**Low lifting robot for warehouse racks: product brief**

**Who needs it and why**
- A firm that rents robots to warehouses by the month. The robot drives under a rack, lifts it and carries it to the picker.
- Units move between sites, are scraped against racks and get little care.

**Volume and cost**
- 800 a year
- Factory cost: at most USD 6,500

**Racks and floor (given)**
- Rack underside: flat, 270 mm above the floor
- Clear space between the rack's legs: 1,100 x 1,100 mm; rack footprint about 1,200 mm square
- Floor codes: 40 mm square, read from above
- Floor height may differ by up to 6 mm under the robot

**What it must do**
- Carry 800 kg, centred on the robot, with its centre up to 1.2 m above the floor
- Carry the rack with its feet at least 30 mm clear of the floor
- Lift fully in 4 s or less
- Turn round under a lifted rack while the rack keeps its heading
- Drive forward at 1.8 m/s or more with full load
- Stop within 10 mm of a code's centre

**Duty and environment**
- 8 hours a charge, 48 V system
- -10 to 45 °C, indoors

**Safety**
- ISO 3691-4 for driverless trucks
- A stopped robot can be pushed away by hand

**Handling and service**
- Mass: at most 185 kg, for the van's loading crane
- A worn drive wheel is changed on site without opening the body

---

**What the brief comes to**

The lift raises 800 kg plus about 47 kg of its own moving parts: 847 × 9.81 = 8.3 kN. The robot is estimated at 171 kg, so the wheels carry 971 kg, or 9.5 kN. The high load makes stopping the worst case.

**1. An outline that turns between the legs**

The body is 950 x 680 mm. With square corners its diagonal would be 1,168 mm, more than the 1,100 mm between the legs. Arched ends of R550 and corners of R136 bring the turning circle to 973 mm.

**2. 256 mm high, with 60 mm of lift**

The plate travels 14 mm to meet the rack, then raises it 46 mm. Frame, lift and turntable must fit between the base plate's underside at 27 mm and the mat's at 242 mm.

The mat is 14 mm thick because floors are uneven. With 3 mm, a foot could hang only 35 − 6 − 9 = 20 mm above the floor, 10 mm too low.

**3. Weight shared by levers**

Sprung drive wheels lose. This layout puts 3.3 kN on the two driven wheels when loaded; springs set for that would lift an empty robot, which weighs 1.7 kN. Instead each side has a rocker with a drive wheel and a rear castor, pivoted 160 mm behind the wheel's axis. A cross beam carries the front castors. The frame thus stands on three pivots, and the wheels' grip grows with the load.

The 6 mm floor asks at most about 1.5° of the beam (6/396 + 6/548 rad); it has 2°. The rockers need at most 1.9° (6/303 + 6/463 rad) and have 3°.

The beam is ahead because hard stops happen driving forward: the front castors touch the floor 303 mm ahead of centre, the rear pivots are only 160 mm behind it. The load alone would tip back over those pivots at 9.81 × 160/1,100 = 1.4 m/s². Loaded ramps therefore stay at rated torque, and the robot reverses only without a rack.

**4. Wheel drives**

Each wheel has a 940 W planetary gearmotor, 15:1, rated 42 N m. On a 100 mm radius the pair pulls 840 N, or 0.87 m/s² before rolling resistance. At 200 rpm the robot does 2.1 m/s. The gearmotor's own bearings carry the wheel.

The wheel is ductile iron with a 7.5 mm polyurethane tread. It stands outside the frame: six cover screws and five wheel screws free it.

**5. Three screws, one motor**

A scissor folded to 10° would need 8.3/tan 10° = 47 kN of push, and would fill the centre, where the cameras must look. Three ball screws on a 185 mm radius leave the centre open, and each stands toward one of the three pivots.

Three synchronised motors would also work, but the cost aim speaks against them. One 400 W servo with a 12:1 gearbox turns all three through a roller chain. The lift is rated 12 kN against 8.3 kN and runs at 20 mm/s. The chain pulls 8,300 × 5/(2π × 0.9)/22.7 = 0.32 kN and breaks at 9 kN.

Nuts sit under spherical washers, so the frame's flex doesn't bend the screws. Three 25 mm hardened posts take side load. In a hard stop, raised, each sees 847 × 1.54/3 = 435 N at 91 mm from its foot: 26 MPa from that force alone.

**6. Turning the plate on the lift**

A slewing ring sits on the lifted carrier, an A356 casting. A 20 tooth pinion drives its 128 teeth. With a 40:1 gearbox the plate gets 220 N m rated and 70°/s. An 800 kg rack 1.2 m square has about 192 kg m², so it reaches speed in about 1.1 s, friction aside.

The lift plate is 15 mm aluminium. In steel of the same thickness it would weigh about 33 kg more and break the mass limit. With half the load on one end, 3.9 kN at 239 mm from the hub, it sees 41 MPa on average over its width.

**7. A welded steel frame**

The base plate is 8 mm S355, the side walls 6 mm and the cross plates 8 mm, all laser cut, with tabs that locate them for welding. A casting would need patterns and still need machining. The six lift seats are faced and bored after welding, in one set-up, so that weld distortion doesn't tilt screws or posts.

**8. Covers for a rough life**

Moulded rubber bumpers stand 7.5 mm proud of the skirt. Steel strips in their ends are screwed from inside, so that a rub can't peel them.

Vacuum-formed shells would need every window and arch trimmed afterwards. Front and rear shells instead share one injection mould, which spreads its cost over 1,600 shots a year. The front's scanner slot is sawn; the other windows and holes that differ need mould inserts.

**9. Stopping and seeing**

A safety scanner looks ahead through the slot. A safety controller watches it, two stop buttons and both bumpers. The wheel brakes give 2 × 5 × 15/0.1 = 1,500 N, or 1.54 m/s² if the tyres grip: 1.4 m from full speed. A rack reaches 0.17 m ahead of the scanner, so its 3 m field leaves (3 − 1.4 − 0.17)/2.1 = 0.7 s for scanner, controller and brakes to respond; their times have to be added up. With the load leaning forward only about 2.2 kN stays on those wheels, so this takes a friction of 0.7, still to be tested; with less, the stopping distance must be worked out anew. A latching button in the tail frees the brakes for pushing.

One camera reads the floor through a 66 x 70 mm opening on the turning axis, so a code stays in view while the robot turns. Another looks up through the plate.

**How the pieces are made**

- Frame, arms, brackets: laser-cut steel, bent or welded; the shape stays flat or square-bent.
- Hubs, pins, housings, post feet: turned.
- Carrier and wheel cores: sand cast, then machined; they need draft and stock on their seats.
- Pinion: hobbed and case hardened.
- Shells, trims, lamps: injection moulded, with draft.
- Bought: motors, drives, ball screws, bearings, chain, castors, slewing ring, battery, sensors, safety controller.

**Cables**

- Battery power passes a 100 A fuse and a contactor to two two-axis drives on the side walls.
- Grommets and saddles keep looms off the chain. The turn motor's leads hang to a clamp level with the raised motor, so lifting only slackens them.
- Nothing electric turns with the plate, so there is no slip ring.

**Assembly and service**

1. Weld, machine and coat the frame; fit pivot pins, power parts and drives.
2. Hang the beam and rockers; bolt on castors from below.
3. Fit screws, posts, idlers and lift motor; close the chain with the nuts at one height.
4. Lower the carrier; fit the bulkhead, slewing ring and pinion.
5. Fit battery, skirts, trims and wheels, then shells, then the plate.

**Check against the brief**

- 800 kg: lift force met with the ball screws, 12 kN for 8.3 kN, but open with those named below; castors met at rated pull, 1.9 kN each of 2.9 kN; the wheel gearmotors' bearings, at 2.0 kN each, to be checked with their maker; hard stop missed at the front castors, see below.
- Under a 270 mm rack: met, 256 mm, to be tried on an uneven floor. Feet clear: 46 mm on a level floor, not shown on an uneven one. Where the floor rises 6 mm under a foot, that foot loses 6 mm, and with the front castors 6 mm high and the robot turned 45° under the rack, the foot behind it hangs 6 × (849 − 160)/463 = 9 mm lower still: 256 + 60 − 270 − 6 − 9 = 31 mm, to be measured. The give of tyres, mat and plate has to be worked out; beyond 1 mm, the lift needs more stroke.
- Lift time: met, 3 s; with the screws named below 3.6 s plus starting and stopping, to be timed against the 4 s.
- Turning within 1,100 mm: met, 973 mm. Rack keeps its heading: met by the plate drive while the robot turns at 70°/s or less.
- Speed: met, 2.1 m/s forward against 1.8 m/s.
- Floor differences: met, 1.5° of the beam's 2° and 1.9° of the rockers' 3°.
- Stop within 10 mm: to be tested; with a rack up, the robot can't back up to correct an overshoot.
- 8 hours: 48 × 24/140 W = 8.2 h; the 140 W average is to be tested with the new screws' friction in it, as 8 h allows only 48 × 24/8 = 144 W, and that from a new, warm battery run flat. What age and cold take must be worked out and added to its size.
- -10 to 45 °C: to be tested; the battery has a heater.
- ISO 3691-4: to be assessed and tested.
- Pushing by hand: missed while the battery is off or flat, since the brakes need current to open; the force is to be tested. The brakes need hand levers too, pulled by cable from the tail and closing the brakes again when let go; room for them has to be worked out.
- Mass: estimated 171 kg of 185 kg; not shown until the stronger castors, lift motor and brake levers are found to fit in the 14 kg left; to be weighed.
- Wheel change: met, from outside, with the robot jacked up.
- Cost: not costed; the parts have to be priced against USD 6,500. The single lift motor and shared shell mould serve it.

**Weak spots**

- A full brake stop adds 1,500 × 0.92/0.463 = 3.0 kN to the front castors' 3.3 kN. That is 3.1 kN each, or 3.4 kN if the motors brake at their 90 N m peak, against a 2.9 kN rating. The front castors must be rated 400 kg, or 3.9 kN; whether such a pair fits the same height has to be worked out.
- The screws have no brakes of their own. If the chain breaks, the load sinks. Self-locking trapezoidal screws, 20 x 4, must replace the ball screws; at 3,000/12 rpm they lift in 3.6 s. They lose more to friction, so a stronger lift motor has to be worked out, and they hold only while that friction stays above 4/(π × 18) = 0.07, to be tested greased and on the move.
- The scanner doesn't see behind, which keeps reversing to 0.3 m/s. A carried rack ends 600 − 475 = 125 mm behind the bumper, so the controls refuse reverse unless the lower limit switch sees the plate down; the robot turns round under the rack instead.
- The shells' screws lie under the plate, so reaching the battery means taking off the rear shell, and in the planned order the plate before it.

The model that follows doesn't yet have the stronger front castors, the self-locking screws with their motor, or the brake levers. All three hold up its release.

design.py (build123d, millimetres) builds the pieces and their assembly, and ends with product, the parts list, where each made piece names the folder of its shop programs. Its other words: bodies: what moves as one, the first standing still; joins: how the copies of a body hold; joints: a tree, each at 0 in the pose drawn; stops: copies that meet at the end of a range; couples: gears, screws, belts and cables; rolls: how it runs on the floor; cables: drawn only; order: each copy with the way it comes from, and how far; show: about six seconds of the product at work; along: threaded on before the wire is fixed; carries: the load of its use; yearly: how many are made in a year; spec: the ratings, loads, sizes and flows of such a product; turn: leaves its place by turning; drives: what moves each axis; tools: tool points with their payload. Part 1 of 4:

FILE: design.py
"""Warehouse lifting mobile robot, 800 kg. It drives toward -x; its left side is -y."""
import math
from functools import cache

from build123d import *


# ---- Plan outline, over the bumper
HALF_LENGTH, HALF_WIDTH, HEIGHT = 475, 340, 256
END_R, CORNER_R = 550, 136
END_X = END_R - HALF_LENGTH  # centre of the front arc
CORNER_Y = HALF_WIDTH - CORNER_R
CORNER_X = math.sqrt((END_R - CORNER_R) ** 2 - CORNER_Y**2) - END_X

# ---- Skirt and bumper
SKIRT_INSET, SKIRT_T, SKIRT_Z0, SKIRT_Z1 = 7.5, 2, 25, 70
BUMPER_Z0, BUMPER_Z1, BUMPER_END = 26, 51, 122
RIBBON_H, RIBBON_T, CHANNEL_H = 10, 3, 14  # ribbon switch in a wider channel, so that a light push closes it
STRIP, STRIP_X, STRIP_PITCH = (58, 13, 5), -163, 42  # steel strips vulcanised into the bumper's ends
LUG_L, LUG_W, LUG_HOLE = 26, 24, 16
REST_L, REST_T, REST_TOP, REST_PLAY, REST_X = 20, 3, 76.5, 0.9, -212  # fingers behind the shells' lower edge

# ---- Shells
WALL, DRAFT, BOND = 3, 3, 0.1
SHOULDER_Z, SHELL_TOP, SHELL_BLEND = 193, 218, 8
SHELL_DECK = (437, 315, 512, 118)  # half length, half width, end and corner radii
SEAM, SHELL_OPENING_R, GAP = 4, 233, 0.3
ARCH_IN, ARCH_OUT = 110, 121
SLOT_Z0, SLOT_Z1, SLOT_BACK = 129, 177, -412
PANEL_Z1, PANEL_FOOT, PANEL_HEAD = 113, 213, 181
SEAT_ANGLE, SEAT_Z, SEAT_DEPTH, LEGEND_T = 17, 91, 2, 1.5  # flat seats for the stop button and the push buttons
STOP_AT, BUTTON_AT, BUTTON_PITCH = (13, 1), 9, 22
STOP_HOLE_D, BUTTON_HOLE_D = 22.5, 12.2  # 22 mm panel hole of IEC 60947-5-1
TAIL_ANGLE, TAIL_Z = 18, 135  # second stop button and brake release in the tail
LAMP_ANGLE, LAMP_START, LAMP_FLANGE = 45, -78, 4.5
LAMP_WINDOW = [(LAMP_START, SLOT_Z0, 3.5), (-48, SLOT_Z0, 150), (50, 141, 12), (66, SLOT_Z1, 7), (LAMP_START, SLOT_Z1, 3.5)]  # round the corner, up, radius
LAMP_FIELDS = [
    [(-73, 155, 2), (-57, 141, 3), (49, 148, 4), (60, 173, 3), (-2, 173, 1), (-19, 158, 5), (-61, 156, 2), (-66, 164, 1)],
    [(-59, 161, 1.5), (-25, 163, 3), (-14, 173, 1), (-53, 173, 2)],
]
LAMP_BOARD, LAMP_BOARD_AT, LAMP_POST_PITCH, LAMP_POST_UP = (88, 42), (-8, 162, 98), 76, 16.5

# ---- Wheels
WHEEL_R, WHEEL_W, TYRE_IN, COVER_R, CAP_R = 100, 40, 85, 84.5, 55.5
COVER_CIRCLE, TRIM_WALL = 66, 2.5
WEB_Y, WEB_T, CORE_R, RIM_IN, REGISTER_D, WHEEL_CIRCLE = 316, 10, 92.5, 84.5, 62, 40
GEAR_FLANGE_D, GEAR_FLANGE_T, GEAR_SPIGOT_D, GEAR_CIRCLE, WHEEL_MOTOR, WHEEL_MOTOR_L = 128, 13, 93, 57.15, 89, 139

# ---- Lift plate
PLATE, PLATE_T, MAT_T = (397, 308, 520, 80), 15, 14  # the thick mat keeps a rack's feet clear of an uneven floor
PLATE_Z = HEIGHT - MAT_T - PLATE_T
OPENING_D, PLATE_CIRCLE, PLATE_BORE_D, PLATE_BORE_H = 166, 120, 14, 8.5
INSET, INSET_FILM, INSET_R, INSET_X = (72, 90), (71, 89, 0.5), 2, -314

# ---- Frame
BASE_TOP, BASE_T, FRAME_T, THICK_T, BASE_INSET = 35, 8, 6, 8, 10
SPOT_Z, SPOT_MARGIN = BASE_TOP - 1, 1  # the lift's six seats, milled and bored after welding
WALL_Y, WALL_X0, WALL_X1, WALL_TOP, WALL_LIP = 266, -244, 270, SHELL_TOP - WALL, 40
FRONT_TOP, FRONT_END, RIB_X, RIB_TOP, CROSS_X, CROSS_TOP = 153, 120, -135, 110, 133, 145
RUNNER_Y, RUNNER_H, KNEE_H = 43, 30, 90
TAB_L, TAB_H, TAB_PLAY = 30, 5, 0.2
WALL_TABS, FRONT_TABS, CROSS_TABS, CHEEK_TABS, RUNNER_TABS, NOSE_TAB = (-185, 205), (-130, 130), (-225, 225), (-70, 70), (-80, 90), -290
SHELL_SCREWS_X, SHELL_SCREW_Y, EYE_X = (-215, -60, 60, 215), 286, (-170, 170)

# ---- Suspension. The beam is ahead, so that a hard stop leans on the front casters
ARM_T, ROCKER_Y = 15, 279
PIVOT_X, BEAM_Z, BEAM_HALF, ROCKER_SWING, BEAM_SWING = 160, 105, 34, 3, 2
PIN_D, PIN_SPIGOT_D, PIN_COLLAR_D, PIN_COLLAR_T, PIN_STUD_L, PIN_L = 24.95, 17, 44, 5.5, 25.5, 33.3
HUB_L, HUB_D, HUB_SEAT_D, BUSH_D, BUSH_FLANGE, BEAM_PIN_HOLE, BEAM_PLAY = 30, 44, 38, 28, 1.5, 25, 0.25
WASHER_D, WASHER_T = 36, 6
STOP_ARM, STOP_D, STOP_L, STOP_PIN_D, STOP_PIN_IN, STOP_BUFFER_L = 88, 24, 22, 18, 5, 16
CASTER_X, CASTER_Y, CASTER_H, CASTER_R, CASTER_TRAIL = 325, 220, 100, 37.5, 22
CASTER_PLATE, CASTER_HOLES = (100, 85), (80, 60)  # top plate of EN 12532
PAD_W, PAD_NOSE = 90, 52
HUB_AT = PIN_COLLAR_T + BUSH_FLANGE
BEAM_X = -CASTER_X - ARM_T / 2
CHEEK_X = BEAM_X - HUB_AT - THICK_T

# ---- Lift
STROKE, LEAD, LIFT_R = 60, 5, 185
SCREW_ANGLES, POST_ANGLES = (180, 300, 60), (240, 0, 120)
HOUSING_D, HOUSING_H, HOUSING_SPIGOT_D, HOUSING_CIRCLE, SOCKET_D = 70, 27, 42, 28, 36  # the lock nut's socket is 33 across
BEARING_D, BEARING_H, JOURNAL_D, CAP_T = 35, 22, 15, 3
BEARING_Z = SPOT_Z + HOUSING_H - BEARING_H - 0.1
CHAIN_PITCH, ROLLER_D, LINK_H, LINK_GAP, CHAIN_W, TOOTH_W = 9.525, 6.35, 8.2, 5.72, 13.5, 5.3  # 06B-1 of ISO 606
CHAIN_Z, TEETH, SPROCKET_TOP, LIFT_MOTOR_X = 78, 15, 87, 264
IDLER_AT, TENSIONER_AT, IDLER_H, JACK_GAP = (42, 95), (196, -60), 16, 10
SLIDE, SLIDE_SLOTS, SLIDE_TRAVEL, SLIDE_WASHER_T = (68, 66, 12), (17, -28), 14, 4
SCREW_TOP, NUT_Z, NUT_D, NUT_L, NUT_CIRCLE, NUT_FLANGE = 219, 152.5, 36, 51, 23.5, 10
SWIVEL_H, SHOULDER_L, SCREW_WAY_D = 11, 35, 24  # each nut floats under a spherical washer, so that the frame's flex can't bend its screw
POST_D, POST_TOP, BUSHING_Z, BUSHING_D, BUSHING_CIRCLE, BUSHING_FLANGE = 25, 213, 100, 40, 25.5, 8
FOOT_D, FOOT_T, FOOT_CIRCLE, FOOT_SPIGOT_D, BUFFER_T = 64, 8, 25, 32, 2
FOOT_TOP = BUSHING_Z - BUSHING_FLANGE - BUFFER_T
GEARBOX, GEARBOX_H, GEARBOX_PILOT_D, GEARBOX_CIRCLE, SERVO_L, SHAFT_D, SHAFT_L, SHAFT_STEP = 60, 92, 40, 26, 176, 14, 35, 5
LIFT_MOTOR_Z, BRACKET_LEG, BRACKET_W, BRACKET_FOOT, BRACKET_R = 102, -46, 60, 49, 12

# ---- Carrier and turntable
DECK_Z, DECK_TOP, DECK_IN, DECK_OUT, ARM_W, ARM_END_D, BOSS_D, CAST_DRAFT = 156, 176, 80, 138, 62, 74, 66, 1.5
RING_BORE, RING_RACE, RING_H, RING_STEP, REGISTER_H = 110, 134, 28, 4, 3
INNER_CIRCLE, OUTER_CIRCLE, RING_SPIGOT = 120, 147, 139
MODULE, RING_TEETH, PINION_TEETH, BACKLASH, TURN_ANGLE = 2.5, 128, 20, 0.25, 205
PINION_R = MODULE * (RING_TEETH + PINION_TEETH) / 2
PINION_HUB_D, PINION_HUB_H, PINION_W = 30, 18, 26
NEEDLE_D, NEEDLE_H, NEEDLE_LIP, NEEDLE_LIP_D, PILOT_DEPTH = 37, 12, 2, 34, 4  # needle bearing HK3012 round the pinion's hub
NEEDLE_SEAT_D = NEEDLE_D - 0.05  # 37 S6
HUB_Z, HUB_IN, HUB_OUT = DECK_TOP + RING_STEP + RING_H, 92, 158
HOME_R, HOME_ANGLE, HOME_PITCH = 146, 150, 1  # M8 x 1 of IEC 60947-5-2
THROAT_TOP, THROAT_FLOOR, THROAT_CIRCLE = 217, 196, 97
GUARD_Z, GUARD_R, GUARD_IN, GUARD_WALL, SPACER_L = 157, 226, 161, 2, 45
SPACER_AT = (LIFT_R + 21, -18)

# ---- Electrics
SHEET_T = 2
BULKHEAD_X, BULKHEAD_W, BULKHEAD_FOOT, TABLE_Z = -385, 260, 28, FRONT_TOP + SHEET_T
LIDAR_X, LIDAR_Z, LIDAR_BODY = -430, 80, (66, 70, 47)
CAMERA, CAMERA_H, CAMERA_HOLES, FLOOR_CAMERA_Z = 50, 32, 40, 100
DRIVE, DRIVE_HOLES, DRIVE_AT = (90, 120, 40), (72, 108), (208, 160)
SAFETY, SAFETY_HOLES, SAFETY_AT = (86, 120, 40), (70, 108), (-185, 118)
RESISTOR, RESISTOR_PITCH, RESISTOR_AT = (40, 136, 20), 124, (102, 112)
BATTERY, BATTERY_X, BATTERY_HOLES = (130, 260, 170), 363, (100, 280)
FUSE_AT, FUSE_PITCH, CONTACTOR_AT, CONTACTOR_PITCH = (204, -180), 68, (200, -228), 56
CONTROL_BOARD, CONTROL_AT, POWER_BOARD, POWER_AT, BOARD_T, BOARD_EDGE, STANDOFF_L = (120, 100), (-312, -62), (100, 92), (200, 196), 1.6, 5, 10
COMPUTER, COMPUTER_AT, COMPUTER_HOLES = (108, 116, 35), (-312, 51), (84, 104)
CHARGE_X, CHARGE_Z, CHARGE, CHARGE_T = 450, 92, (120, 38, 14), 3
CABLE_WAY, WAY_Y, WAY_Z, WHEEL_LEAD_Z = (60, 26), 82, 57, 120
CLAMP_EAR, TURN_CLAMP, DECK_CLAMP, TABLE_CLAMP = 15, (82, 186), (-108, 22), (-262, 118)
CLEAR = {3: 3.4, 4: 4.5, 5: 5.5, 6: 6.6, 8: 9}  # clearance holes
CLINCH_HOLE = {4: 5.4, 5: 6.4}


def polar(r, angle):
    return (r * math.cos(math.radians(angle)), r * math.sin(math.radians(angle)))


def circle_of(r, count, start=0, centre=(0, 0)):
    return [(centre[0] + x, centre[1] + y) for x, y in (polar(r, start + 360 * k / count) for k in range(count))]


def turned(point, angle):
    return tuple(Vector(point).rotate(Axis.Z, angle))[:2]


def corners(dx, dy, centre=(0, 0)):
    return [(centre[0] + i * dx / 2, centre[1] + j * dy / 2) for i in (-1, 1) for j in (-1, 1)]


def at(point, way=(0, 0, 1), x=None):
    """A place whose z axis points along way."""
    return Plane(origin=point, z_dir=way, x_dir=x).location


def rounded(points):
    """A polygon of (x, y, corner radius)."""
    with BuildSketch() as sketch:
        with BuildLine():
            Polyline(*[p[:2] for p in points], close=True)
        make_face()
        for x, y, r in points:
            if r:
                fillet(sketch.vertices().sort_by_distance((x, y, 0))[0], r)
    face = sketch.sketch.faces()[0]
    return face if face.normal_at().Z > 0 else -face


def grown(face, amount):
    with BuildSketch() as sketch:
        add(face)
        offset(amount=amount)
    return sketch.sketch


def outline(half_length, half_width, end_r, corner_r):
    """Straight sides, arched ends and round corners."""
    y = half_width - corner_r
    x = half_length - end_r + math.sqrt((end_r - corner_r) ** 2 - y**2)
    turn = math.asin(y / (end_r - corner_r))
    tx, ty = x + corner_r * math.cos(turn), y + corner_r * math.sin(turn)
    with BuildSketch() as sketch:
        with BuildLine():
            for k in (1, -1):
                RadiusArc((k * x, -k * half_width), (k * tx, -k * ty), -corner_r)
                RadiusArc((k * tx, -k * ty), (k * tx, k * ty), -end_r)
                RadiusArc((k * tx, k * ty), (k * x, k * half_width), -corner_r)
                Line((k * x, k * half_width), (-k * x, k * half_width))
        make_face()
    return sketch.sketch


def plan(inset, z=0):
    return Pos(0, 0, z) * outline(*(v - inset for v in (HALF_LENGTH, HALF_WIDTH, END_R, CORNER_R)))


def section(points):
    """A half section of (radius, z), to be revolved about z."""
    return Plane.XZ * rounded([(*p, 0)[:3] for p in points])


def folded(line, t, r):
    """The section of a bent sheet in XZ. It lies to the left of the line, and all bends are square."""
    ways = [(Vector(b) - Vector(a)).normalized() for a, b in zip(line, line[1:])]
    lefts = [Vector(-w.Y, w.X) * t for w in ways]
    shifts = [lefts[0], *(a + b for a, b in zip(lefts, lefts[1:])), lefts[-1]]
    turns = [0, *(a.cross(b).Z for a, b in zip(ways, ways[1:])), 0]
    near = [(*p, abs(k) * (r + t * (k > 0))) for p, k in zip(line, turns)]
    far = [(p[0] + s.X, p[1] + s.Y, abs(k) * (r + t * (k < 0))) for p, s, k in zip(line, shifts, turns)]
    return Plane.XZ * rounded(near + far[::-1])


# ======== Covers
LEAN = math.tan(math.radians(DRAFT))
LOW = (Align.CENTER, Align.CENTER, Align.MIN)
HIGH = (Align.CENTER, Align.CENTER, Align.MAX)
AHEAD = Plane.YZ.offset(-HALF_LENGTH - 10)  # sketches of (y, z) in front of the robot
LAMP_PLANE = Plane((-CORNER_X, -CORNER_Y, 0), x_dir=(*polar(1, LAMP_ANGLE - 90), 0), z_dir=(*polar(-1, LAMP_ANGLE), 0))


@cache
def tub(depth):
    """The leaning wall of the body as a solid, so far under the skin."""
    with BuildPart() as part:
        extrude(plan(SKIRT_INSET + depth - 10 * LEAN, SKIRT_Z1 - 10), SHOULDER_Z - SKIRT_Z1 + 10, taper=DRAFT)
    return part.part


@cache
def hull(depth):
    """The whole body with its shoulder and deck, so far under the skin."""
    shoulder = SKIRT_INSET + (SHOULDER_Z - SKIRT_Z1) * LEAN
    half_length, half_width, end_r, corner_r = SHELL_DECK
    crease, top = SHOULDER_Z - 0.3 * depth, SHELL_TOP - depth
    end_in, side_in = 0.42 * depth, 0.68 * depth  # what keeps the shoulder's wall even
    with BuildPart() as part:
        add(tub(depth))
        split(bisect_by=Plane.XY.offset(crease), keep=Keep.BOTTOM)
        deck = Pos(0, 0, top) * outline(half_length - end_in, half_width - side_in, end_r - end_in, corner_r - side_in)
        loft([plan(shoulder + depth - 0.3 * depth * LEAN, crease), deck], ruled=True)
        for z in (top, crease):
            fillet([e for e in part.edges() if abs(e.bounding_box().min.Z - z) < 0.01 and e.bounding_box().size.Z < 0.01], SHELL_BLEND - depth)
    return part.part


def lamp_tub(depth):
    return LAMP_PLANE.to_local_coords(tub(depth))


def seat(side, depth=0):
    """The flat seat on the front panel, z outward; side is -1 on the left."""
    r = END_R - SKIRT_INSET - (SEAT_Z - SKIRT_Z1) * LEAN - SEAT_DEPTH
    x, y = polar(1, 180 - side * SEAT_ANGLE)
    return Plane((END_X + r * x, r * y, SEAT_Z), x_dir=(-y, x, 0), z_dir=(x, y, LEAN)).offset(-depth)


def tail_seat(side):
    """Where a button stands on the rear shell, as that lies toward -x; z is outward."""
    r = END_R - SKIRT_INSET - (TAIL_Z - SKIRT_Z1) * LEAN
    x, y = polar(1, 180 - side * TAIL_ANGLE)
    return Plane((END_X + r * x, r * y, TAIL_Z), x_dir=(-y, x, 0), z_dir=(x, y, LEAN))


TAIL_HOLES = {-1: STOP_HOLE_D, 1: BUTTON_HOLE_D}
PANEL_WINDOW = [(-PANEL_FOOT - 15, SKIRT_Z1 - 20, 0), (PANEL_FOOT + 15, SKIRT_Z1 - 20, 0), (PANEL_HEAD, PANEL_Z1, 15), (-PANEL_HEAD, PANEL_Z1, 15)]
CHARGE_WINDOW = [(y, z, 4) for y, z in ((-CHARGE[0] / 2 - 6, SKIRT_Z1 - 20), (CHARGE[0] / 2 + 6, SKIRT_Z1 - 20), (CHARGE[0] / 2 + 2, CHARGE_Z + CHARGE[1] / 2 + 2), (-CHARGE[0] / 2 - 2, CHARGE_Z + CHARGE[1] / 2 + 2))]
SLOT_HALF = 240  # the slot runs into the lamp windows
SLOT_WINDOW = [(-SLOT_HALF, SLOT_Z0, 4), (SLOT_HALF, SLOT_Z0, 4), (SLOT_HALF, SLOT_Z1, 4), (-SLOT_HALF, SLOT_Z1, 4)]
BUTTONS = [(BUTTON_AT + k * BUTTON_PITCH, 0) for k in (-1, 0, 1)]
PILLARS_AT = [(BULKHEAD_X + 45, y) for y in (-121, 121)]
SHELL_HOLES = [(x, s * SHELL_SCREW_Y) for x in SHELL_SCREWS_X if x < 0 for s in (-1, 1)]
ARCH_Y = 310  # how far in the wheel arch is cut
SHELL_HOLE_D = 7  # room for the plastic to grow


@cache
def half_shell():
    """What both shells share, lying toward -x."""
    with BuildPart() as part:
        add(hull(0))
        add(hull(WALL), mode=Mode.SUBTRACT)
        split(bisect_by=Plane.XY.offset(SKIRT_Z1))
        split(bisect_by=Plane.YZ.offset(-SEAM / 2), keep=Keep.BOTTOM)
        with Locations((0, 0, SHELL_TOP)):
            Cylinder(SHELL_OPENING_R, 20, mode=Mode.SUBTRACT)
        with Locations(*[at((0, side * ARCH_Y, WHEEL_R), (0, side, 0)) for side in (-1, 1)]):
            Cylinder(ARCH_OUT + 0.5, 40, align=LOW, mode=Mode.SUBTRACT)
        window = extrude(LAMP_PLANE.offset(60) * rounded(LAMP_WINDOW), 80, mode=Mode.SUBTRACT)
        mirror(window, about=Plane.XZ, mode=Mode.SUBTRACT)
        with Locations(*[(x, y, SHELL_TOP) for x, y in SHELL_HOLES]):  # under the plate
            Cylinder(SHELL_HOLE_D / 2, 10, mode=Mode.SUBTRACT)
    return part.part


def make_front_shell():
    with BuildPart() as part:
        add(half_shell())
        extrude(AHEAD * rounded(SLOT_WINDOW), 90, mode=Mode.SUBTRACT)
        extrude(AHEAD * rounded(PANEL_WINDOW), 90, mode=Mode.SUBTRACT)
        with Locations(*[(x, y, SHELL_TOP) for x, y in PILLARS_AT]):
            Cylinder(SHELL_HOLE_D / 2, 10, mode=Mode.SUBTRACT)
    return part.part


def make_rear_shell():
    with BuildPart() as part:
        add(half_shell())
        extrude(AHEAD * rounded(CHARGE_WINDOW), 90, mode=Mode.SUBTRACT)  # for the charging plate
        for side, d in TAIL_HOLES.items():
            with Locations(tail_seat(side)):
                Cylinder(d / 2, 20, mode=Mode.SUBTRACT)
    return part.part


def past_lamp(gap):
    """The plane of the lamp's joint with the liner, on the left; z points to the lamp's side."""
    return Plane(LAMP_PLANE.from_local_coords((LAMP_START - gap, 0, 0)), z_dir=LAMP_PLANE.x_dir)


LIDAR_NOTCH = 27
LINER_Z0, LINER_Z1, LINER_BACK = SLOT_Z0 + GAP, SLOT_Z1 - GAP, SLOT_BACK + WALL
LINER_RISE = (LINER_BACK + HALF_LENGTH) * math.tan(math.radians(1))
LINER_INSIDE = [(-HALF_LENGTH, LINER_Z0 + WALL, 0), (SLOT_BACK, LINER_Z0 + WALL + LINER_RISE, 1.5), (SLOT_BACK, LINER_Z1 - WALL - LINER_RISE, 1.5), (-HALF_LENGTH, LINER_Z1 - WALL, 0)]
LINER_NOTCH = [(LIDAR_X - LIDAR_NOTCH, -LIDAR_NOTCH, 3), (LINER_BACK + 5, -LIDAR_NOTCH - 1, 0), (LINER_BACK + 5, LIDAR_NOTCH + 1, 0), (LIDAR_X - LIDAR_NOTCH, LIDAR_NOTCH, 3)]


def make_slot_liner():
    z0, z1, front, back, rise = LINER_Z0, LINER_Z1, -HALF_LENGTH, LINER_BACK, LINER_RISE
    with BuildPart() as part:
        with BuildPart():  # flange, bonded behind the shell
            with Locations((front, 0, (z0 + z1) / 2)):
                Box(2 * (back - front), 400, z1 - z0 + 14)
            add(tub(WALL + BOND), mode=Mode.INTERSECT)
            add(tub(WALL + 2.5), mode=Mode.SUBTRACT)
        with BuildPart():  # lip in the shell's slot
            with Locations((front, 0, (z0 + z1) / 2)):
                Box(2 * (back - 1 - front), 2 * SLOT_HALF, z1 - z0)
            add(tub(0), mode=Mode.INTERSECT)
            add(tub(WALL + 2.5), mode=Mode.SUBTRACT)
        with BuildPart():  # floor, back wall and ceiling
            extrude(Plane.XZ * rounded([(front, z0, 0), (back, z0 + rise, 3), (back, z1 - rise, 3), (front, z1, 0)]), SLOT_HALF, both=True)
            add(tub(0), mode=Mode.INTERSECT)
        extrude(Plane.XZ * rounded(LINER_INSIDE), SLOT_HALF, both=True, mode=Mode.SUBTRACT)
        extrude(Pos(0, 0, z0 - 1) * rounded(LINER_NOTCH), z1 - z0 - WALL - 2, mode=Mode.SUBTRACT)
        split(bisect_by=past_lamp(GAP), keep=Keep.BOTTOM)
        split(bisect_by=Plane.XZ)
        mirror(about=Plane.XZ)
    return part.part


def faceted(depth):
    with BuildPart() as part:
        add(tub(depth))
        for side in (-1, 1):
            split(bisect_by=seat(side, depth), keep=Keep.BOTTOM)
    return part.part


def front_panel_moulding():
    window = rounded(PANEL_WINDOW)
    with BuildPart() as part:
        with BuildPart():  # flange, bonded behind the shell
            extrude(AHEAD * grown(window, 7), 90)
            extrude(AHEAD * grown(window, -4), 90, mode=Mode.SUBTRACT)
            add(tub(WALL + BOND), mode=Mode.INTERSECT)
            add(tub(LAMP_FLANGE), mode=Mode.SUBTRACT)
        with BuildPart():  # rim that carries the flange
            extrude(AHEAD * grown(window, -GAP), 90)
            extrude(AHEAD * grown(window, -4), 90, mode=Mode.SUBTRACT)
            add(faceted(0), mode=Mode.INTERSECT)
            add(tub(LAMP_FLANGE), mode=Mode.SUBTRACT)
        with BuildPart():
            extrude(AHEAD * grown(window, -GAP), 90)
            add(faceted(0), mode=Mode.INTERSECT)
            add(faceted(WALL), mode=Mode.SUBTRACT)
        split(bisect_by=Plane.XY.offset(SKIRT_Z1 + GAP))
    return part.part


def make_front_panel():
    with BuildPart() as part:
        add(front_panel_moulding())
        with Locations(seat(-1) * Pos(*STOP_AT)):
            Cylinder(STOP_HOLE_D / 2, 20, mode=Mode.SUBTRACT)
        with Locations(*[seat(1) * Pos(*p) for p in BUTTONS]):
            Cylinder(BUTTON_HOLE_D / 2, 20, mode=Mode.SUBTRACT)
    return part.part


STOP_PLATE = [(-41, -19, 3), (46, -19, 3), (18, 19.5, 13), (-41, 19.5, 3)]
BUTTON_BEZEL = [(BUTTON_AT - 42, -14, 4), (BUTTON_AT + 36, -14, 6), (BUTTON_AT + 36, 14, 6), (BUTTON_AT - 33, 14, 8)]


def make_stop_plate():
    with BuildPart() as part:
        extrude(rounded(STOP_PLATE), LEGEND_T)
        with Locations(STOP_AT):
            Hole(STOP_HOLE_D / 2)
    return part.part


def make_button_bezel():
    with BuildPart() as part:
        extrude(rounded(BUTTON_BEZEL), LEGEND_T)
        with Locations(*BUTTONS):
            Hole(BUTTON_HOLE_D / 2)
    return part.part


LAMP_POSTS = [(LAMP_BOARD_AT[0] + k * LAMP_POST_PITCH / 2, LAMP_BOARD_AT[1] + LAMP_POST_UP) for k in (-1, 1)]


@cache
def make_lamp_bezel_left():
    """x runs round the corner, y is up, z is outward."""
    with BuildPart() as part:
        extrude(Pos(0, 0, 60) * grown(rounded(LAMP_WINDOW), -GAP), 80)
        for field in LAMP_FIELDS:
            extrude(Pos(0, 0, 60) * rounded(field), 80, mode=Mode.SUBTRACT)
        add(lamp_tub(0), mode=Mode.INTERSECT)
        add(lamp_tub(WALL), mode=Mode.SUBTRACT)
    return part.part


def lens_backing():
    """The lens reaches 6 behind the shell, but stops short of the liner."""
    return rounded([(LAMP_START + 1, SLOT_Z0 - 6, 3), (-47, SLOT_Z0 - 6, 150), (54, 135, 14), (73, SLOT_Z1 + 6, 8), (LAMP_START + 1, SLOT_Z1 + 6, 3)])


@cache
def make_lamp_lens_left():
    z = LAMP_BOARD_AT[2]
    with BuildPart() as part:
        with BuildPart():  # backing, bonded behind the shell
            extrude(Pos(0, 0, 60) * lens_backing(), 80)
            add(lamp_tub(WALL + BOND), mode=Mode.INTERSECT)
        with BuildPart():  # the two lit fields
            for field in LAMP_FIELDS:
                extrude(Pos(0, 0, 92) * grown(rounded(field), -0.15), 36, taper=0.7)
            add(lamp_tub(0), mode=Mode.INTERSECT)
        add(lamp_tub(LAMP_FLANGE), mode=Mode.SUBTRACT)
        with BuildPart():  # posts for the board
            with Locations(*[(x, y, z) for x, y in LAMP_POSTS]):
                Cone(2.9, 3.3, 30, align=LOW)
                Cone(1.25, 0.9, 30, align=LOW, mode=Mode.SUBTRACT)
            add(lamp_tub(LAMP_FLANGE - 0.5), mode=Mode.INTERSECT)
    return part.part


def other_hand(shape, about=Plane.YZ):
    with BuildPart() as part:
        mirror(shape, about=about)
    return part.part


def make_lamp_bezel_right():
    return other_hand(make_lamp_bezel_left())


def make_lamp_lens_right():
    return other_hand(make_lamp_lens_left())


TRIM_SCREW = (114, 40)  # x, z
SKIRT_FACE = HALF_WIDTH - SKIRT_INSET
TRIM_DEPTH, TRIM_DEEP, TRIM_DEEP_Y, TRIM_TAB = 9, 22, 78, (24, 14, 3)


def make_arch_trim():
    """About the wheel's axis; y is up, and z = 0 is the outer face of the skirt."""
    foot = SKIRT_Z0 - WHEEL_R
    with BuildPart() as part:
        revolve(section([(ARCH_IN, 5.5, 1), (ARCH_OUT - 0.4, 1, 1), (ARCH_OUT, -TRIM_DEEP), (ARCH_OUT - 2.2, -TRIM_DEEP), (ARCH_OUT - 2.9, -0.8), (ARCH_IN + 2.5, 2), (ARCH_IN + 2.2, -TRIM_DEPTH), (ARCH_IN - 0.3, -TRIM_DEPTH)]))
        with Locations((0, 0, -TRIM_DEPTH)):  # the outer wall runs deep only where it meets the shoulder
            Box(4 * ARCH_OUT, 2 * TRIM_DEEP_Y, 20, align=HIGH, mode=Mode.SUBTRACT)
        split(bisect_by=Plane.XZ.offset(-foot), keep=Keep.BOTTOM)
        for side in (-1, 1):  # tabs behind the skirt
            x, y = side * TRIM_SCREW[0], TRIM_SCREW[1] - WHEEL_R
            with BuildPart():
                with Locations((x - side * 5, y, -SKIRT_T)):
                    Box(*TRIM_TAB, align=HIGH)
                with Locations((x, y, -SKIRT_T)):
                    Cone(3.3, 3.5, 8, align=HIGH)
                    Cylinder(1.15, 8, align=HIGH, mode=Mode.SUBTRACT)
                Cylinder(ARCH_OUT - 1.5, 40, mode=Mode.SUBTRACT)
    return part.part


def make_skirt():
    """Lying toward -x."""
    with BuildPart() as part:
        extrude(plan(SKIRT_INSET, SKIRT_Z0), SKIRT_Z1 - SKIRT_Z0)
        extrude(plan(SKIRT_INSET + SKIRT_T, SKIRT_Z0), SKIRT_Z1 - SKIRT_Z0, mode=Mode.SUBTRACT)
        split(bisect_by=Plane.YZ, keep=Keep.BOTTOM)
        with Locations(at((0, 0, WHEEL_R), (0, 1, 0))):
            Cylinder(ARCH_OUT + 0.5, 2 * HALF_WIDTH, mode=Mode.SUBTRACT)
        for (x, z), d in SKIRT_HOLES:
            with Locations(at((x, 0, z), (0, 1, 0))):
                Cylinder(d / 2, 2 * HALF_WIDTH, mode=Mode.SUBTRACT)
    return part.part


RIBBON_Z, RIBBON_END = (BUMPER_Z0 + BUMPER_Z1) / 2, 264  # it reaches round both corners
RIBBON_LEAD = (-RIBBON_END - 10, RIBBON_Z + 1)
STRIP_Z = RIBBON_Z + 2
STRIP_HOLES = [(k * STRIP_PITCH / 2, 1) for k in (-1, 1)]
SKIRT_HOLES = [((-TRIM_SCREW[0], TRIM_SCREW[1]), CLEAR[3]), (RIBBON_LEAD, 7), *(((STRIP_X + x, STRIP_Z + z), CLEAR[4]) for x, z in STRIP_HOLES)]  # all but the first are under the bumper
STRIPS = [at((STRIP_X, side * SKIRT_FACE, STRIP_Z), (0, side, 0), (-side, 0, 0)) for side in (-1, 1)]


def ribbon_room(play, end, height=CHANNEL_H):
    with BuildPart() as part:
        extrude(plan(SKIRT_INSET - RIBBON_T - play, RIBBON_Z - height / 2 - play), height + 2 * play)
        split(bisect_by=Plane.YZ.offset(-end), keep=Keep.BOTTOM)
    return part.part


def make_bumper():
    with BuildPart() as part:
        extrude(plan(0, BUMPER_Z0), BUMPER_Z1 - BUMPER_Z0)
        fillet(part.edges().group_by(Axis.Z)[-1], 6)
        fillet(part.edges().group_by(Axis.Z)[0], 4)
        end = [(-HALF_LENGTH - 5, -HALF_WIDTH - 2, 0), (-BUMPER_END - 9, -HALF_WIDTH - 2, 0), (-BUMPER_END, -SKIRT_FACE - 2, 0)]
        extrude(rounded(end + [(x, -y, 0) for x, y, _ in end[::-1]]), SKIRT_Z1, mode=Mode.INTERSECT)
        extrude(plan(SKIRT_INSET), SKIRT_Z1, mode=Mode.SUBTRACT)
        add(ribbon_room(0.2, RIBBON_END - 5), mode=Mode.SUBTRACT)
        with Locations(*STRIPS):
            Box(*STRIP, align=LOW, mode=Mode.SUBTRACT)
    return part.part


def make_bumper_strip():  # screwed from inside the skirt, so that a rub can't lift the bumper's end
    with BuildPart() as part:
        Box(*STRIP, align=LOW)
        with Locations(*STRIP_HOLES):
            Hole(4 / 2)
    return part.part


def make_ribbon_switch():
    with BuildPart() as part:
        add(ribbon_room(0, RIBBON_END, RIBBON_H))
        extrude(plan(SKIRT_INSET), SKIRT_Z1, mode=Mode.SUBTRACT)
    return part.part


# ======== Wheels: about their axis, z outward from the face that seats on the gearmotor
WHEEL_FACE = HALF_WIDTH - WEB_Y
CORE_Z0, CORE_Z1 = WHEEL_FACE - WHEEL_W, WHEEL_FACE - 4
WHEEL_HOLES, COVER_HOLES = circle_of(WHEEL_CIRCLE, 5, 90), circle_of(COVER_CIRCLE, 6)
CORE_PROFILE = [(REGISTER_D / 2, 0.5), (REGISTER_D / 2 + 0.5, 0), (RIM_IN, 0, 2), (RIM_IN, CORE_Z0), (CORE_R, CORE_Z0), (CORE_R, CORE_Z1), (RIM_IN, CORE_Z1), (RIM_IN, WEB_T, 2), (REGISTER_D / 2, WEB_T)]


def make_wheel_core():
    with BuildPart() as part:
        revolve(section(CORE_PROFILE))
        with Locations(*WHEEL_HOLES):
            Hole(CLEAR[5] / 2)
        with Locations(*COVER_HOLES):
            Hole(5 / 2)
    return part.part


def make_tyre():  # polyurethane of 93 Shore A, moulded onto the core
    with BuildPart() as part:
        revolve(section([(CORE_R, CORE_Z0), (WHEEL_R, CORE_Z0, 3), (WHEEL_R, WHEEL_FACE, 3), (TYRE_IN, WHEEL_FACE), (TYRE_IN, CORE_Z1), (CORE_R, CORE_Z1)]))
    return part.part


COVER_SEAT = WEB_T + 3


def make_wheel_cover():
    under = WHEEL_FACE - TRIM_WALL
    with BuildPart() as part:
        revolve(section([(CAP_R + 0.3, under), (COVER_R, under), (COVER_R, WHEEL_FACE, 1), (CAP_R + 0.3, WHEEL_FACE, 0.5)]))
        with Locations(*[(x, y, WEB_T) for x, y in COVER_HOLES]):
            Cone(7, 7.2, under - WEB_T, align=LOW)
            Cylinder(CLEAR[5] / 2, WHEEL_FACE, align=LOW, mode=Mode.SUBTRACT)
        with Locations(*[(x, y, COVER_SEAT) for x, y in COVER_HOLES]):
            Cone(4.8, 5, WHEEL_FACE - COVER_SEAT, align=LOW, mode=Mode.SUBTRACT)
    return part.part


def make_wheel_cap():
    step = WHEEL_FACE - TRIM_WALL  # the cover holds it by this step
    with BuildPart() as part:
        revolve(section([(0, step), (CAP_R - 1.5, step), (CAP_R - 0.2, step - 2), (CAP_R, WEB_T), (CAP_R + 2.2, WEB_T), (CAP_R + 2, step), (CAP_R, step), (CAP_R, WHEEL_FACE, 1), (0, WHEEL_FACE)]))
    return part.part


# ======== Lift plate
PLATE_HOLES = circle_of(PLATE_CIRCLE, 8, 22.5)


def make_lift_plate():
    with BuildPart() as part:
        extrude(outline(*PLATE), PLATE_T)
        Hole(OPENING_D / 2)
        with Locations(*[(x, y, PLATE_T) for x, y in PLATE_HOLES]):
            CounterBoreHole(CLEAR[8] / 2, PLATE_BORE_D / 2, PLATE_BORE_H)
    return part.part


def make_mat():
    with BuildPart() as part:
        extrude(outline(*PLATE), MAT_T)
        Hole(OPENING_D / 2)
        with Locations(*PLATE_HOLES):
            Hole(PLATE_BORE_D / 2)
        with BuildSketch():
            with Locations((INSET_X, 0)):
                RectangleRounded(*INSET, INSET_R)
        extrude(amount=MAT_T, mode=Mode.SUBTRACT)
    return part.part


def make_inset():
    with BuildPart() as part:
        with BuildSketch():
            RectangleRounded(*INSET_FILM[:2], INSET_R)
        extrude(amount=INSET_FILM[2])
    return part.part


THROAT_Z = DECK_TOP + REGISTER_H
THROAT_HOLES, CAMERA_SCREWS = circle_of(THROAT_CIRCLE, 3, 30), corners(CAMERA_HOLES, CAMERA_HOLES)


def make_throat():
    """z = 0 is its foot."""
    r, top, floor = OPENING_D / 2, THROAT_TOP - THROAT_Z, THROAT_FLOOR - THROAT_Z
    with BuildPart() as part:
        revolve(section([(18, floor - WALL), (r - 0.3, floor - WALL, 1), (r, 0), (THROAT_CIRCLE + 7, 0), (THROAT_CIRCLE + 7, WALL), (r + 3.2, WALL, 1.5), (r + 2.5, top), (r + 0.2, top), (r - 0.2, floor, 1.5), (18, floor)]))
        with Locations(*THROAT_HOLES):
            Hole(CLEAR[4] / 2)
        with Locations(*CAMERA_SCREWS):
            Hole(CLEAR[3] / 2)
    return part.part


# ======== Frame: one weldment
SCREWS_AT, POSTS_AT = [polar(LIFT_R, a) for a in SCREW_ANGLES], [polar(LIFT_R, a) for a in POST_ANGLES]
IDLERS_AT = [(IDLER_AT[0], side * IDLER_AT[1]) for side in (-1, 1)]
CASTERS_AT = [(x, side * CASTER_Y) for x in (CASTER_X, -CASTER_X) for side in (-1, 1)]
HOUSING_HOLES, FOOT_HOLES = circle_of(HOUSING_CIRCLE, 4, 45), circle_of(FOOT_CIRCLE, 4, 45)
BRACKET_HOLES = [(BRACKET_LEG - 34, y) for y in (-17, 17)]
SLIDE_SCREWS, SLIDE_END = [(k * SLIDE_SLOTS[0], SLIDE_SLOTS[1]) for k in (-1, 1)], 13 - SLIDE[1]
JACK_Y, JACK_H = TENSIONER_AT[1] + SLIDE_END - JACK_GAP, 8
BULKHEAD_FOOT_HOLES = [(-16, y) for y in (-112, 0, 112)]
HAT_HALF, HAT_FOOT = 34, 26
HAT_HOLES = corners(2 * HAT_HALF + 30, 40)
CHARGE_FOOT_HOLES = [(-14, y) for y in (-45, 45)]
SWITCHGEAR_HOLES = [(x + k * pitch / 2, y) for (x, y), pitch in ((FUSE_AT, FUSE_PITCH), (CONTACTOR_AT, CONTACTOR_PITCH)) for k in (-1, 1)]
LUG_ANGLE = 10
LUGS = [at((x, side * (SKIRT_FACE - SKIRT_T), BASE_TOP), x=(0, -side, 0)) for side in (-1, 1) for x in (-192, -245)]
LUGS += [Pos(END_X, 0, BASE_TOP) * Rot(0, 0, side * LUG_ANGLE) * Pos(-math.sqrt((END_R - SKIRT_INSET - SKIRT_T) ** 2 - LUG_W**2 / 4), 0) for side in (-1, 1)]
SIDE_RESTS = [at((REST_X, side * (SKIRT_FACE - SKIRT_T), BASE_TOP), x=(0, -side, 0)) for side in (-1, 1)]
END_RESTS = [Pos(END_X, 0, BASE_TOP) * Rot(0, 0, side * SEAT_ANGLE) * Pos(SKIRT_INSET + SKIRT_T - END_R, 0) for side in (-1, 1)]
LUG_HOLES = [tuple((Rot(0, 0, a) * lug * Pos(LUG_HOLE, 0)).position)[:2] for a in (0, 180) for lug in LUGS]


def shifted(points, by):
    return [(x + by[0], y + by[1]) for x, y in points]


def board_holes(size, centre=(0, 0)):
    return corners(size[0] - 2 * BOARD_EDGE, size[1] - 2 * BOARD_EDGE, centre)


SEATS = {HOUSING_SPIGOT_D: SCREWS_AT, FOOT_SPIGOT_D: POSTS_AT}  # pilot bores, H7
SPOT_D = {HOUSING_SPIGOT_D: HOUSING_D + 2 * SPOT_MARGIN, FOOT_SPIGOT_D: FOOT_D + 2 * SPOT_MARGIN}  # the faced seat round each
SEAT_HOLES = [hole for places, holes in ((SCREWS_AT, HOUSING_HOLES), (POSTS_AT, FOOT_HOLES)) for place in places for hole in shifted(holes, place)]
BASE_TAPS = {
    3: board_holes(POWER_BOARD, POWER_AT),
    4: SWITCHGEAR_HOLES,
    5: LUG_HOLES + HAT_HOLES + shifted(BULKHEAD_FOOT_HOLES, (BULKHEAD_X, 0)) + shifted(CHARGE_FOOT_HOLES, (CHARGE_X, 0)),
    6: corners(*BATTERY_HOLES, (BATTERY_X, 0)),
    8: IDLERS_AT + shifted(SLIDE_SCREWS, TENSIONER_AT) + [(LIFT_MOTOR_X - y, x) for x, y in BRACKET_HOLES],
}
LUG_TAB = 16


def make_base_plate():
    slots = [((x, side * (WALL_Y + FRAME_T / 2)), (TAB_L, FRAME_T)) for x in WALL_TABS for side in (-1, 1)]
    slots += [((x, side * RUNNER_Y), (TAB_L, FRAME_T)) for x in (*RUNNER_TABS, NOSE_TAB) for side in (-1, 1)]
    slots += [((x + THICK_T / 2, y), (THICK_T, TAB_L)) for x, tabs in ((CHEEK_X, CHEEK_TABS), (WALL_X0, FRONT_TABS), (RIB_X, CROSS_TABS), (CROSS_X, CROSS_TABS)) for y in tabs]
    slots += [((TENSIONER_AT[0], JACK_Y - THICK_T / 2), (LUG_TAB, THICK_T))]
    with BuildPart() as part:
        with BuildSketch():
            add(plan(BASE_INSET))
            with Locations((0, -HALF_WIDTH), (0, HALF_WIDTH)):  # for the wheels and their gearmotors
                RectangleRounded(252, 92, 22, mode=Mode.SUBTRACT)
                RectangleRounded(100, 164, 8, mode=Mode.SUBTRACT)
            with Locations(*CASTERS_AT):
                Circle(71, mode=Mode.SUBTRACT)
            RectangleRounded(66, 70, 10, mode=Mode.SUBTRACT)  # the floor camera looks through it
            for place, (dx, dy) in slots:
                with Locations(place):
                    Rectangle(dx + 2 * TAB_PLAY, dy + 2 * TAB_PLAY, mode=Mode.SUBTRACT)
        extrude(amount=BASE_T)
        for d, places in SEATS.items():
            with Locations(*[(x, y, BASE_T) for x, y in places]):
                CounterBoreHole(d / 2, SPOT_D[d] / 2, BASE_TOP - SPOT_Z)
        for d, places in (*BASE_TAPS.items(), (6, SEAT_HOLES)):
            with Locations(*places):
                Hole(d / 2)
    return part.part


WALL_H, BEND_R, TYRE_NOTCH = WALL_TOP - BASE_TOP, 8, (18, 80)
WALL_LINE = [(FRAME_T, -TAB_H), (FRAME_T, WALL_H - FRAME_T), (WALL_LIP, WALL_H - FRAME_T)]
LIP_TAPS = {5: SHELL_SCREWS_X, 8: EYE_X}  # M8 for lifting eyes
TURN_AT = polar(PINION_R, TURN_ANGLE)
LIMIT_Z, LIMIT_PITCH, LIMIT_T = (DECK_Z - GEARBOX_H + 2, DECK_Z - GEARBOX_H + GEARBOX + STROKE - 2), 20, 10  # they see the turn motor's end, 1.8 away
RESISTOR_HOLES = [(0, k * RESISTOR_PITCH / 2) for k in (-1, 1)]


def wall_taps(side):
    """Tapped holes (x, z) of the left (-1) or right (1) side wall, by thread."""
    drive = corners(*DRIVE_HOLES[::-1], DRIVE_AT)
    if side < 0:
        return {3: [(TURN_AT[0] + k * LIMIT_PITCH / 2, z) for z in LIMIT_Z for k in (-1, 1)], 4: [(TURN_CLAMP[0] + CLAMP_EAR, TURN_CLAMP[1])], 5: drive}
    return {4: corners(*SAFETY_HOLES, SAFETY_AT) + shifted(RESISTOR_HOLES, RESISTOR_AT), 5: drive}


def side_wall(side):
    """x is outward, z = 0 is the top of the base plate."""
    face = Plane((-1, 0, -BASE_TOP), x_dir=(0, 1, 0), z_dir=(1, 0, 0))
    with BuildPart() as part:
        extrude(Pos(0, WALL_X0, 0) * folded(WALL_LINE, FRAME_T, BEND_R), WALL_X1 - WALL_X0, dir=(0, 1, 0))
        with BuildSketch(face):
            with Locations((0, BASE_TOP)):
                Rectangle(2 * HALF_LENGTH, 20, align=(Align.CENTER, Align.MAX))
                with Locations(*[(x, 0) for x in WALL_TABS]):
                    Rectangle(TAB_L, 40, mode=Mode.SUBTRACT)
            with Locations((0, WHEEL_R / 2)):  # arch over the gearmotor
                SlotCenterToCenter(WHEEL_R, GEAR_FLANGE_D + 22, rotation=90)
            with Locations((PIVOT_X, WHEEL_R)):
                Circle(PIN_SPIGOT_D / 2)
            with Locations((PIVOT_X + STOP_ARM, WHEEL_R)):
                Circle(STOP_PIN_D / 2 + TAB_PLAY)
            for d, places in wall_taps(side).items():
                with Locations(*places):
                    Circle(d / 2)
        extrude(amount=FRAME_T + 2, mode=Mode.SUBTRACT)
        with BuildSketch(Plane.XY.offset(WALL_H)):  # room for the tyre as its rocker swings
            with Locations((WALL_LIP, 0)):
                RectangleRounded(*TYRE_NOTCH, 5)
        extrude(amount=-FRAME_T, mode=Mode.SUBTRACT)
        for d, places in LIP_TAPS.items():
            with Locations(*[(SHELL_SCREW_Y - WALL_Y, x, WALL_H) for x in places]):
                Hole(d / 2, FRAME_T)
    return part.part


def make_side_wall_left():
    return side_wall(-1)


def make_side_wall_right():
    return other_hand(side_wall(1), Plane.XZ)


def tabs(places, length=TAB_L):
    with BuildSketch() as sketch:
        with Locations(*[(p, 0) for p in places]):
            Rectangle(length, 2 * TAB_H)
    return sketch.sketch


def mirrored(half):
    """An outline of (x, y, radius) and its other half."""
    return half + [(-x, y, r) for x, y, r in half[::-1]]


WELD_RELIEF, TABLE_SCREW_Y, TABLE_TAP = 7, 95, 10
CABLE_WAYS = {WALL_X0: [(WAY_Y, WAY_Z)], RIB_X: [(WAY_Y, WAY_Z)], CROSS_X: [(WAY_Y, WAY_Z), (-WAY_Y, WHEEL_LEAD_Z), (WAY_Y, WHEEL_LEAD_Z)]}


def web(x, top, tab_places):
    """A plate that spans from side wall to side wall at x, with its cable ways; y = 0 is the top of the base plate, and top is its right upper edge."""
    with BuildSketch() as sketch:
        add(rounded(mirrored([(WALL_Y - WELD_RELIEF, 0, 0), (WALL_Y, WELD_RELIEF, 0), *((y, z - BASE_TOP, r) for y, z, r in top)])))
        add(tabs(tab_places))
        with Locations(*shifted(CABLE_WAYS[x], (0, -BASE_TOP))):
            SlotOverall(*CABLE_WAY, mode=Mode.SUBTRACT)
    return sketch.sketch


def make_front_wall():
    with BuildPart() as part:
        with BuildSketch():
            add(web(WALL_X0, [(WALL_Y, FRONT_END, 0), (165, FRONT_END, 10), (BULKHEAD_W / 2 + 5, FRONT_TOP, 5)], FRONT_TABS))
            with Locations((-195, 42), (195, 42)):
                RectangleRounded(90, 40, 15, mode=Mode.SUBTRACT)
        extrude(amount=THICK_T)
        with Locations((0, BEAM_Z - BASE_TOP)):
            Hole(BEAM_PIN_HOLE / 2)
        hole = revolve(blind_tap(4, 3.3, TABLE_TAP), mode=Mode.PRIVATE)
        with Locations(*[at((y, FRONT_TOP - BASE_TOP, THICK_T / 2), (0, -1, 0)) for y in (-TABLE_SCREW_Y, TABLE_SCREW_Y)]):
            add(hole, mode=Mode.SUBTRACT)
    return part.part


CHAIN_WAYS, CHAIN_WAY_H = (-124, 150), 26


def make_cross_rib():
    with BuildPart() as part:
        with BuildSketch():
            add(web(RIB_X, [(WALL_Y, RIB_TOP, 0)], CROSS_TABS))
            RectangleRounded(2 * RUNNER_Y + FRAME_T, 2 * (CHAIN_Z - BASE_TOP) + CHAIN_WAY_H, 4, mode=Mode.SUBTRACT)  # it straddles the runners and the chain
        extrude(amount=THICK_T)
    return part.part


def make_cross_wall():
    """It takes the two rear screws' load to the rockers' pivots."""
    with BuildPart() as part:
        with BuildSketch():
            add(web(CROSS_X, [(WALL_Y, CROSS_TOP, 0)], CROSS_TABS))
            with Locations(*[(y, CHAIN_Z - BASE_TOP) for y in CHAIN_WAYS]):
                RectangleRounded(50, CHAIN_WAY_H, 8, mode=Mode.SUBTRACT)
        extrude(amount=THICK_T)
    return part.part


BEAM_STOP_Z = BEAM_Z - round((BEAM_HALF + STOP_D / 2 + STOP_ARM * math.sin(math.radians(BEAM_SWING))) / math.cos(math.radians(BEAM_SWING)), 1)


def make_cheek():
    """It holds the front end of the beam's pin, and the two stops under the beam."""
    pin, stop, half = BEAM_Z - BASE_TOP, BEAM_STOP_Z - BASE_TOP, STOP_ARM + 20
    with BuildPart() as part:
        with BuildSketch():
            add(rounded(mirrored([(half, 0, 0), (half, stop + 20, 10), (22, pin + 26, 15)])))
            add(tabs(CHEEK_TABS))
            with Locations((-STOP_ARM, stop), (STOP_ARM, stop)):
                Circle(STOP_PIN_D / 2 + TAB_PLAY, mode=Mode.SUBTRACT)
        extrude(amount=THICK_T)
        with Locations((0, pin)):
            Hole(BEAM_PIN_HOLE / 2)
    return part.part


def runner(x0, x1, top, tab_places):
    """From one cross plate to the next; top is its upper edge from the rear forward."""
    with BuildPart() as part:
        with BuildSketch():
            add(rounded([(x0, WELD_RELIEF, 0), (x0 + WELD_RELIEF, 0, 0), (x1 - WELD_RELIEF, 0, 0), (x1, WELD_RELIEF, 0), *top]))
            add(tabs(tab_places))
        extrude(amount=FRAME_T)
    return part.part


def make_runner():
    x0, x1 = WALL_X0 + THICK_T, CROSS_X
    return runner(x0, x1, [(x1, KNEE_H - 15, 0), (x1 - 10, KNEE_H - 15, 3), (x1 - 55, RUNNER_H, 20), (x0 + 28, RUNNER_H, 12), (x0 + 14, KNEE_H, 3), (x0, KNEE_H, 0)], RUNNER_TABS)


def make_nose_runner():
    """It carries the cheek, under the beam."""
    x0, x1 = CHEEK_X + THICK_T, WALL_X0
    return runner(x0, x1, [(x1, KNEE_H, 0), (x1 - 20, KNEE_H, 10), (BEAM_X + ARM_T + 8, RUNNER_H, 12), (x0, RUNNER_H, 0)], [NOSE_TAB])

def make_jack_lug():
    with BuildPart() as part:
        with BuildSketch():
            add(rounded(mirrored([(15, 0, 0), (15, 2 * JACK_H + 4, 6)])))
            add(tabs([0], LUG_TAB))
        extrude(amount=THICK_T)
        with Locations((0, JACK_H)):
            Hole(8 / 2)
    return part.part


def make_skirt_lug():
    with BuildPart() as part:
        extrude(rounded([(0, -LUG_W / 2, 0), (LUG_L, -LUG_W / 2, 5), (LUG_L, LUG_W / 2, 5), (0, LUG_W / 2, 0)]), SHEET_T)
        with Locations((LUG_HOLE, 0)):
            Hole(CLEAR[6] / 2)
    return part.part


def rest(depth):
    """Welded inside the skirt, it stands on the base plate and backs a wall whose inner face lies so far under the skin. x is inward, y is up."""
    step, ledge, top = depth - SKIRT_T + REST_PLAY, SKIRT_Z1 - BASE_TOP - 2, REST_TOP - BASE_TOP
    with BuildPart() as part:
        extrude(rounded([(0, 0, 0), (REST_L, 0, 0), (step + 8, top, 2), (step + 1, top, 0), (step, top - 2, 0), (step, ledge, 0), (0, ledge - step, 0)]), REST_T)
    return part.part


def make_shell_rest():
    return rest(WALL)


def make_panel_rest():
    return rest(WALL + SEAT_DEPTH)


# ======== Suspension
GEAR_HOLES = circle_of(GEAR_CIRCLE, 4, 45)
STOP_PIN_L = STOP_PIN_IN + STOP_L


def make_stop_pin():
    with BuildPart() as part:
        Cylinder(STOP_PIN_D / 2, STOP_PIN_L, align=LOW)
        chamfer(part.edges().filter_by(GeomType.CIRCLE), 0.5)
    return part.part


STOP_HOLE = round(STOP_D + 4 * STOP_ARM * math.sin(math.radians(ROCKER_SWING / 2)), 1)


def make_rocker():
    """About the wheel's axis; y is up."""
    tail = CASTER_X + 33
    with BuildPart() as part:
        with BuildSketch():
            add(rounded([(40, -48, 0), (40, 48, 0), (PIVOT_X, 38, 0), (tail, 24, 8), (tail, -22, 8), (PIVOT_X, -38, 0)]))
            Circle(GEAR_FLANGE_D / 2 + 5)
            with Locations((PIVOT_X + STOP_ARM, 0)):
                Circle(STOP_HOLE / 2, mode=Mode.SUBTRACT)
        extrude(amount=ARM_T)
        Hole(GEAR_SPIGOT_D / 2)
        with Locations((PIVOT_X, 0)):
            Hole(HUB_SEAT_D / 2)
        with Locations(*GEAR_HOLES):
            Hole(CLEAR[8] / 2)
    return part.part


BEAM_CLAMPS, PAD_ROOT = [(x, 0) for x in (-100, 100)], CASTER_Y - ROCKER_Y


def make_cross_beam():
    """About its pivot; y is up. Its ends stand on the caster pads."""
    step, end, pad = CASTER_Y + PAD_ROOT, CASTER_Y + 25, CASTER_H + ARM_T - BEAM_Z
    with BuildPart() as part:
        extrude(rounded(mirrored([(STOP_ARM + 20, -BEAM_HALF, 20), (step, pad - ARM_T, 0), (step, pad, 0), (end, pad, 0), (end, pad + 16, 6), (step, BEAM_HALF, 100)])), ARM_T)
        Hole(HUB_SEAT_D / 2)
        with Locations(*BEAM_CLAMPS):  # it is held by these for boring
            Hole(CLEAR[8] / 2)
    return part.part


CASTER_SCREWS = corners(*CASTER_HOLES)


def make_caster_pad():
    """About the caster's axis; it is welded at -x. The caster is screwed on from below."""
    with BuildPart() as part:
        extrude(rounded([(PAD_ROOT, -33, 0), (-PAD_NOSE + 2, -PAD_W / 2, 6), (PAD_NOSE, -PAD_W / 2, 10), (PAD_NOSE, PAD_W / 2, 10), (-PAD_NOSE + 2, PAD_W / 2, 6), (PAD_ROOT, 33, 0)]), ARM_T)
        with Locations(*CASTER_SCREWS):
            Hole(8 / 2)
    return part.part


BEAM_HUB_X = CHEEK_X + THICK_T + BEAM_PLAY + BUSH_FLANGE
BEAM_HUB_L = WALL_X0 - BEAM_PLAY - BUSH_FLANGE - BEAM_HUB_X
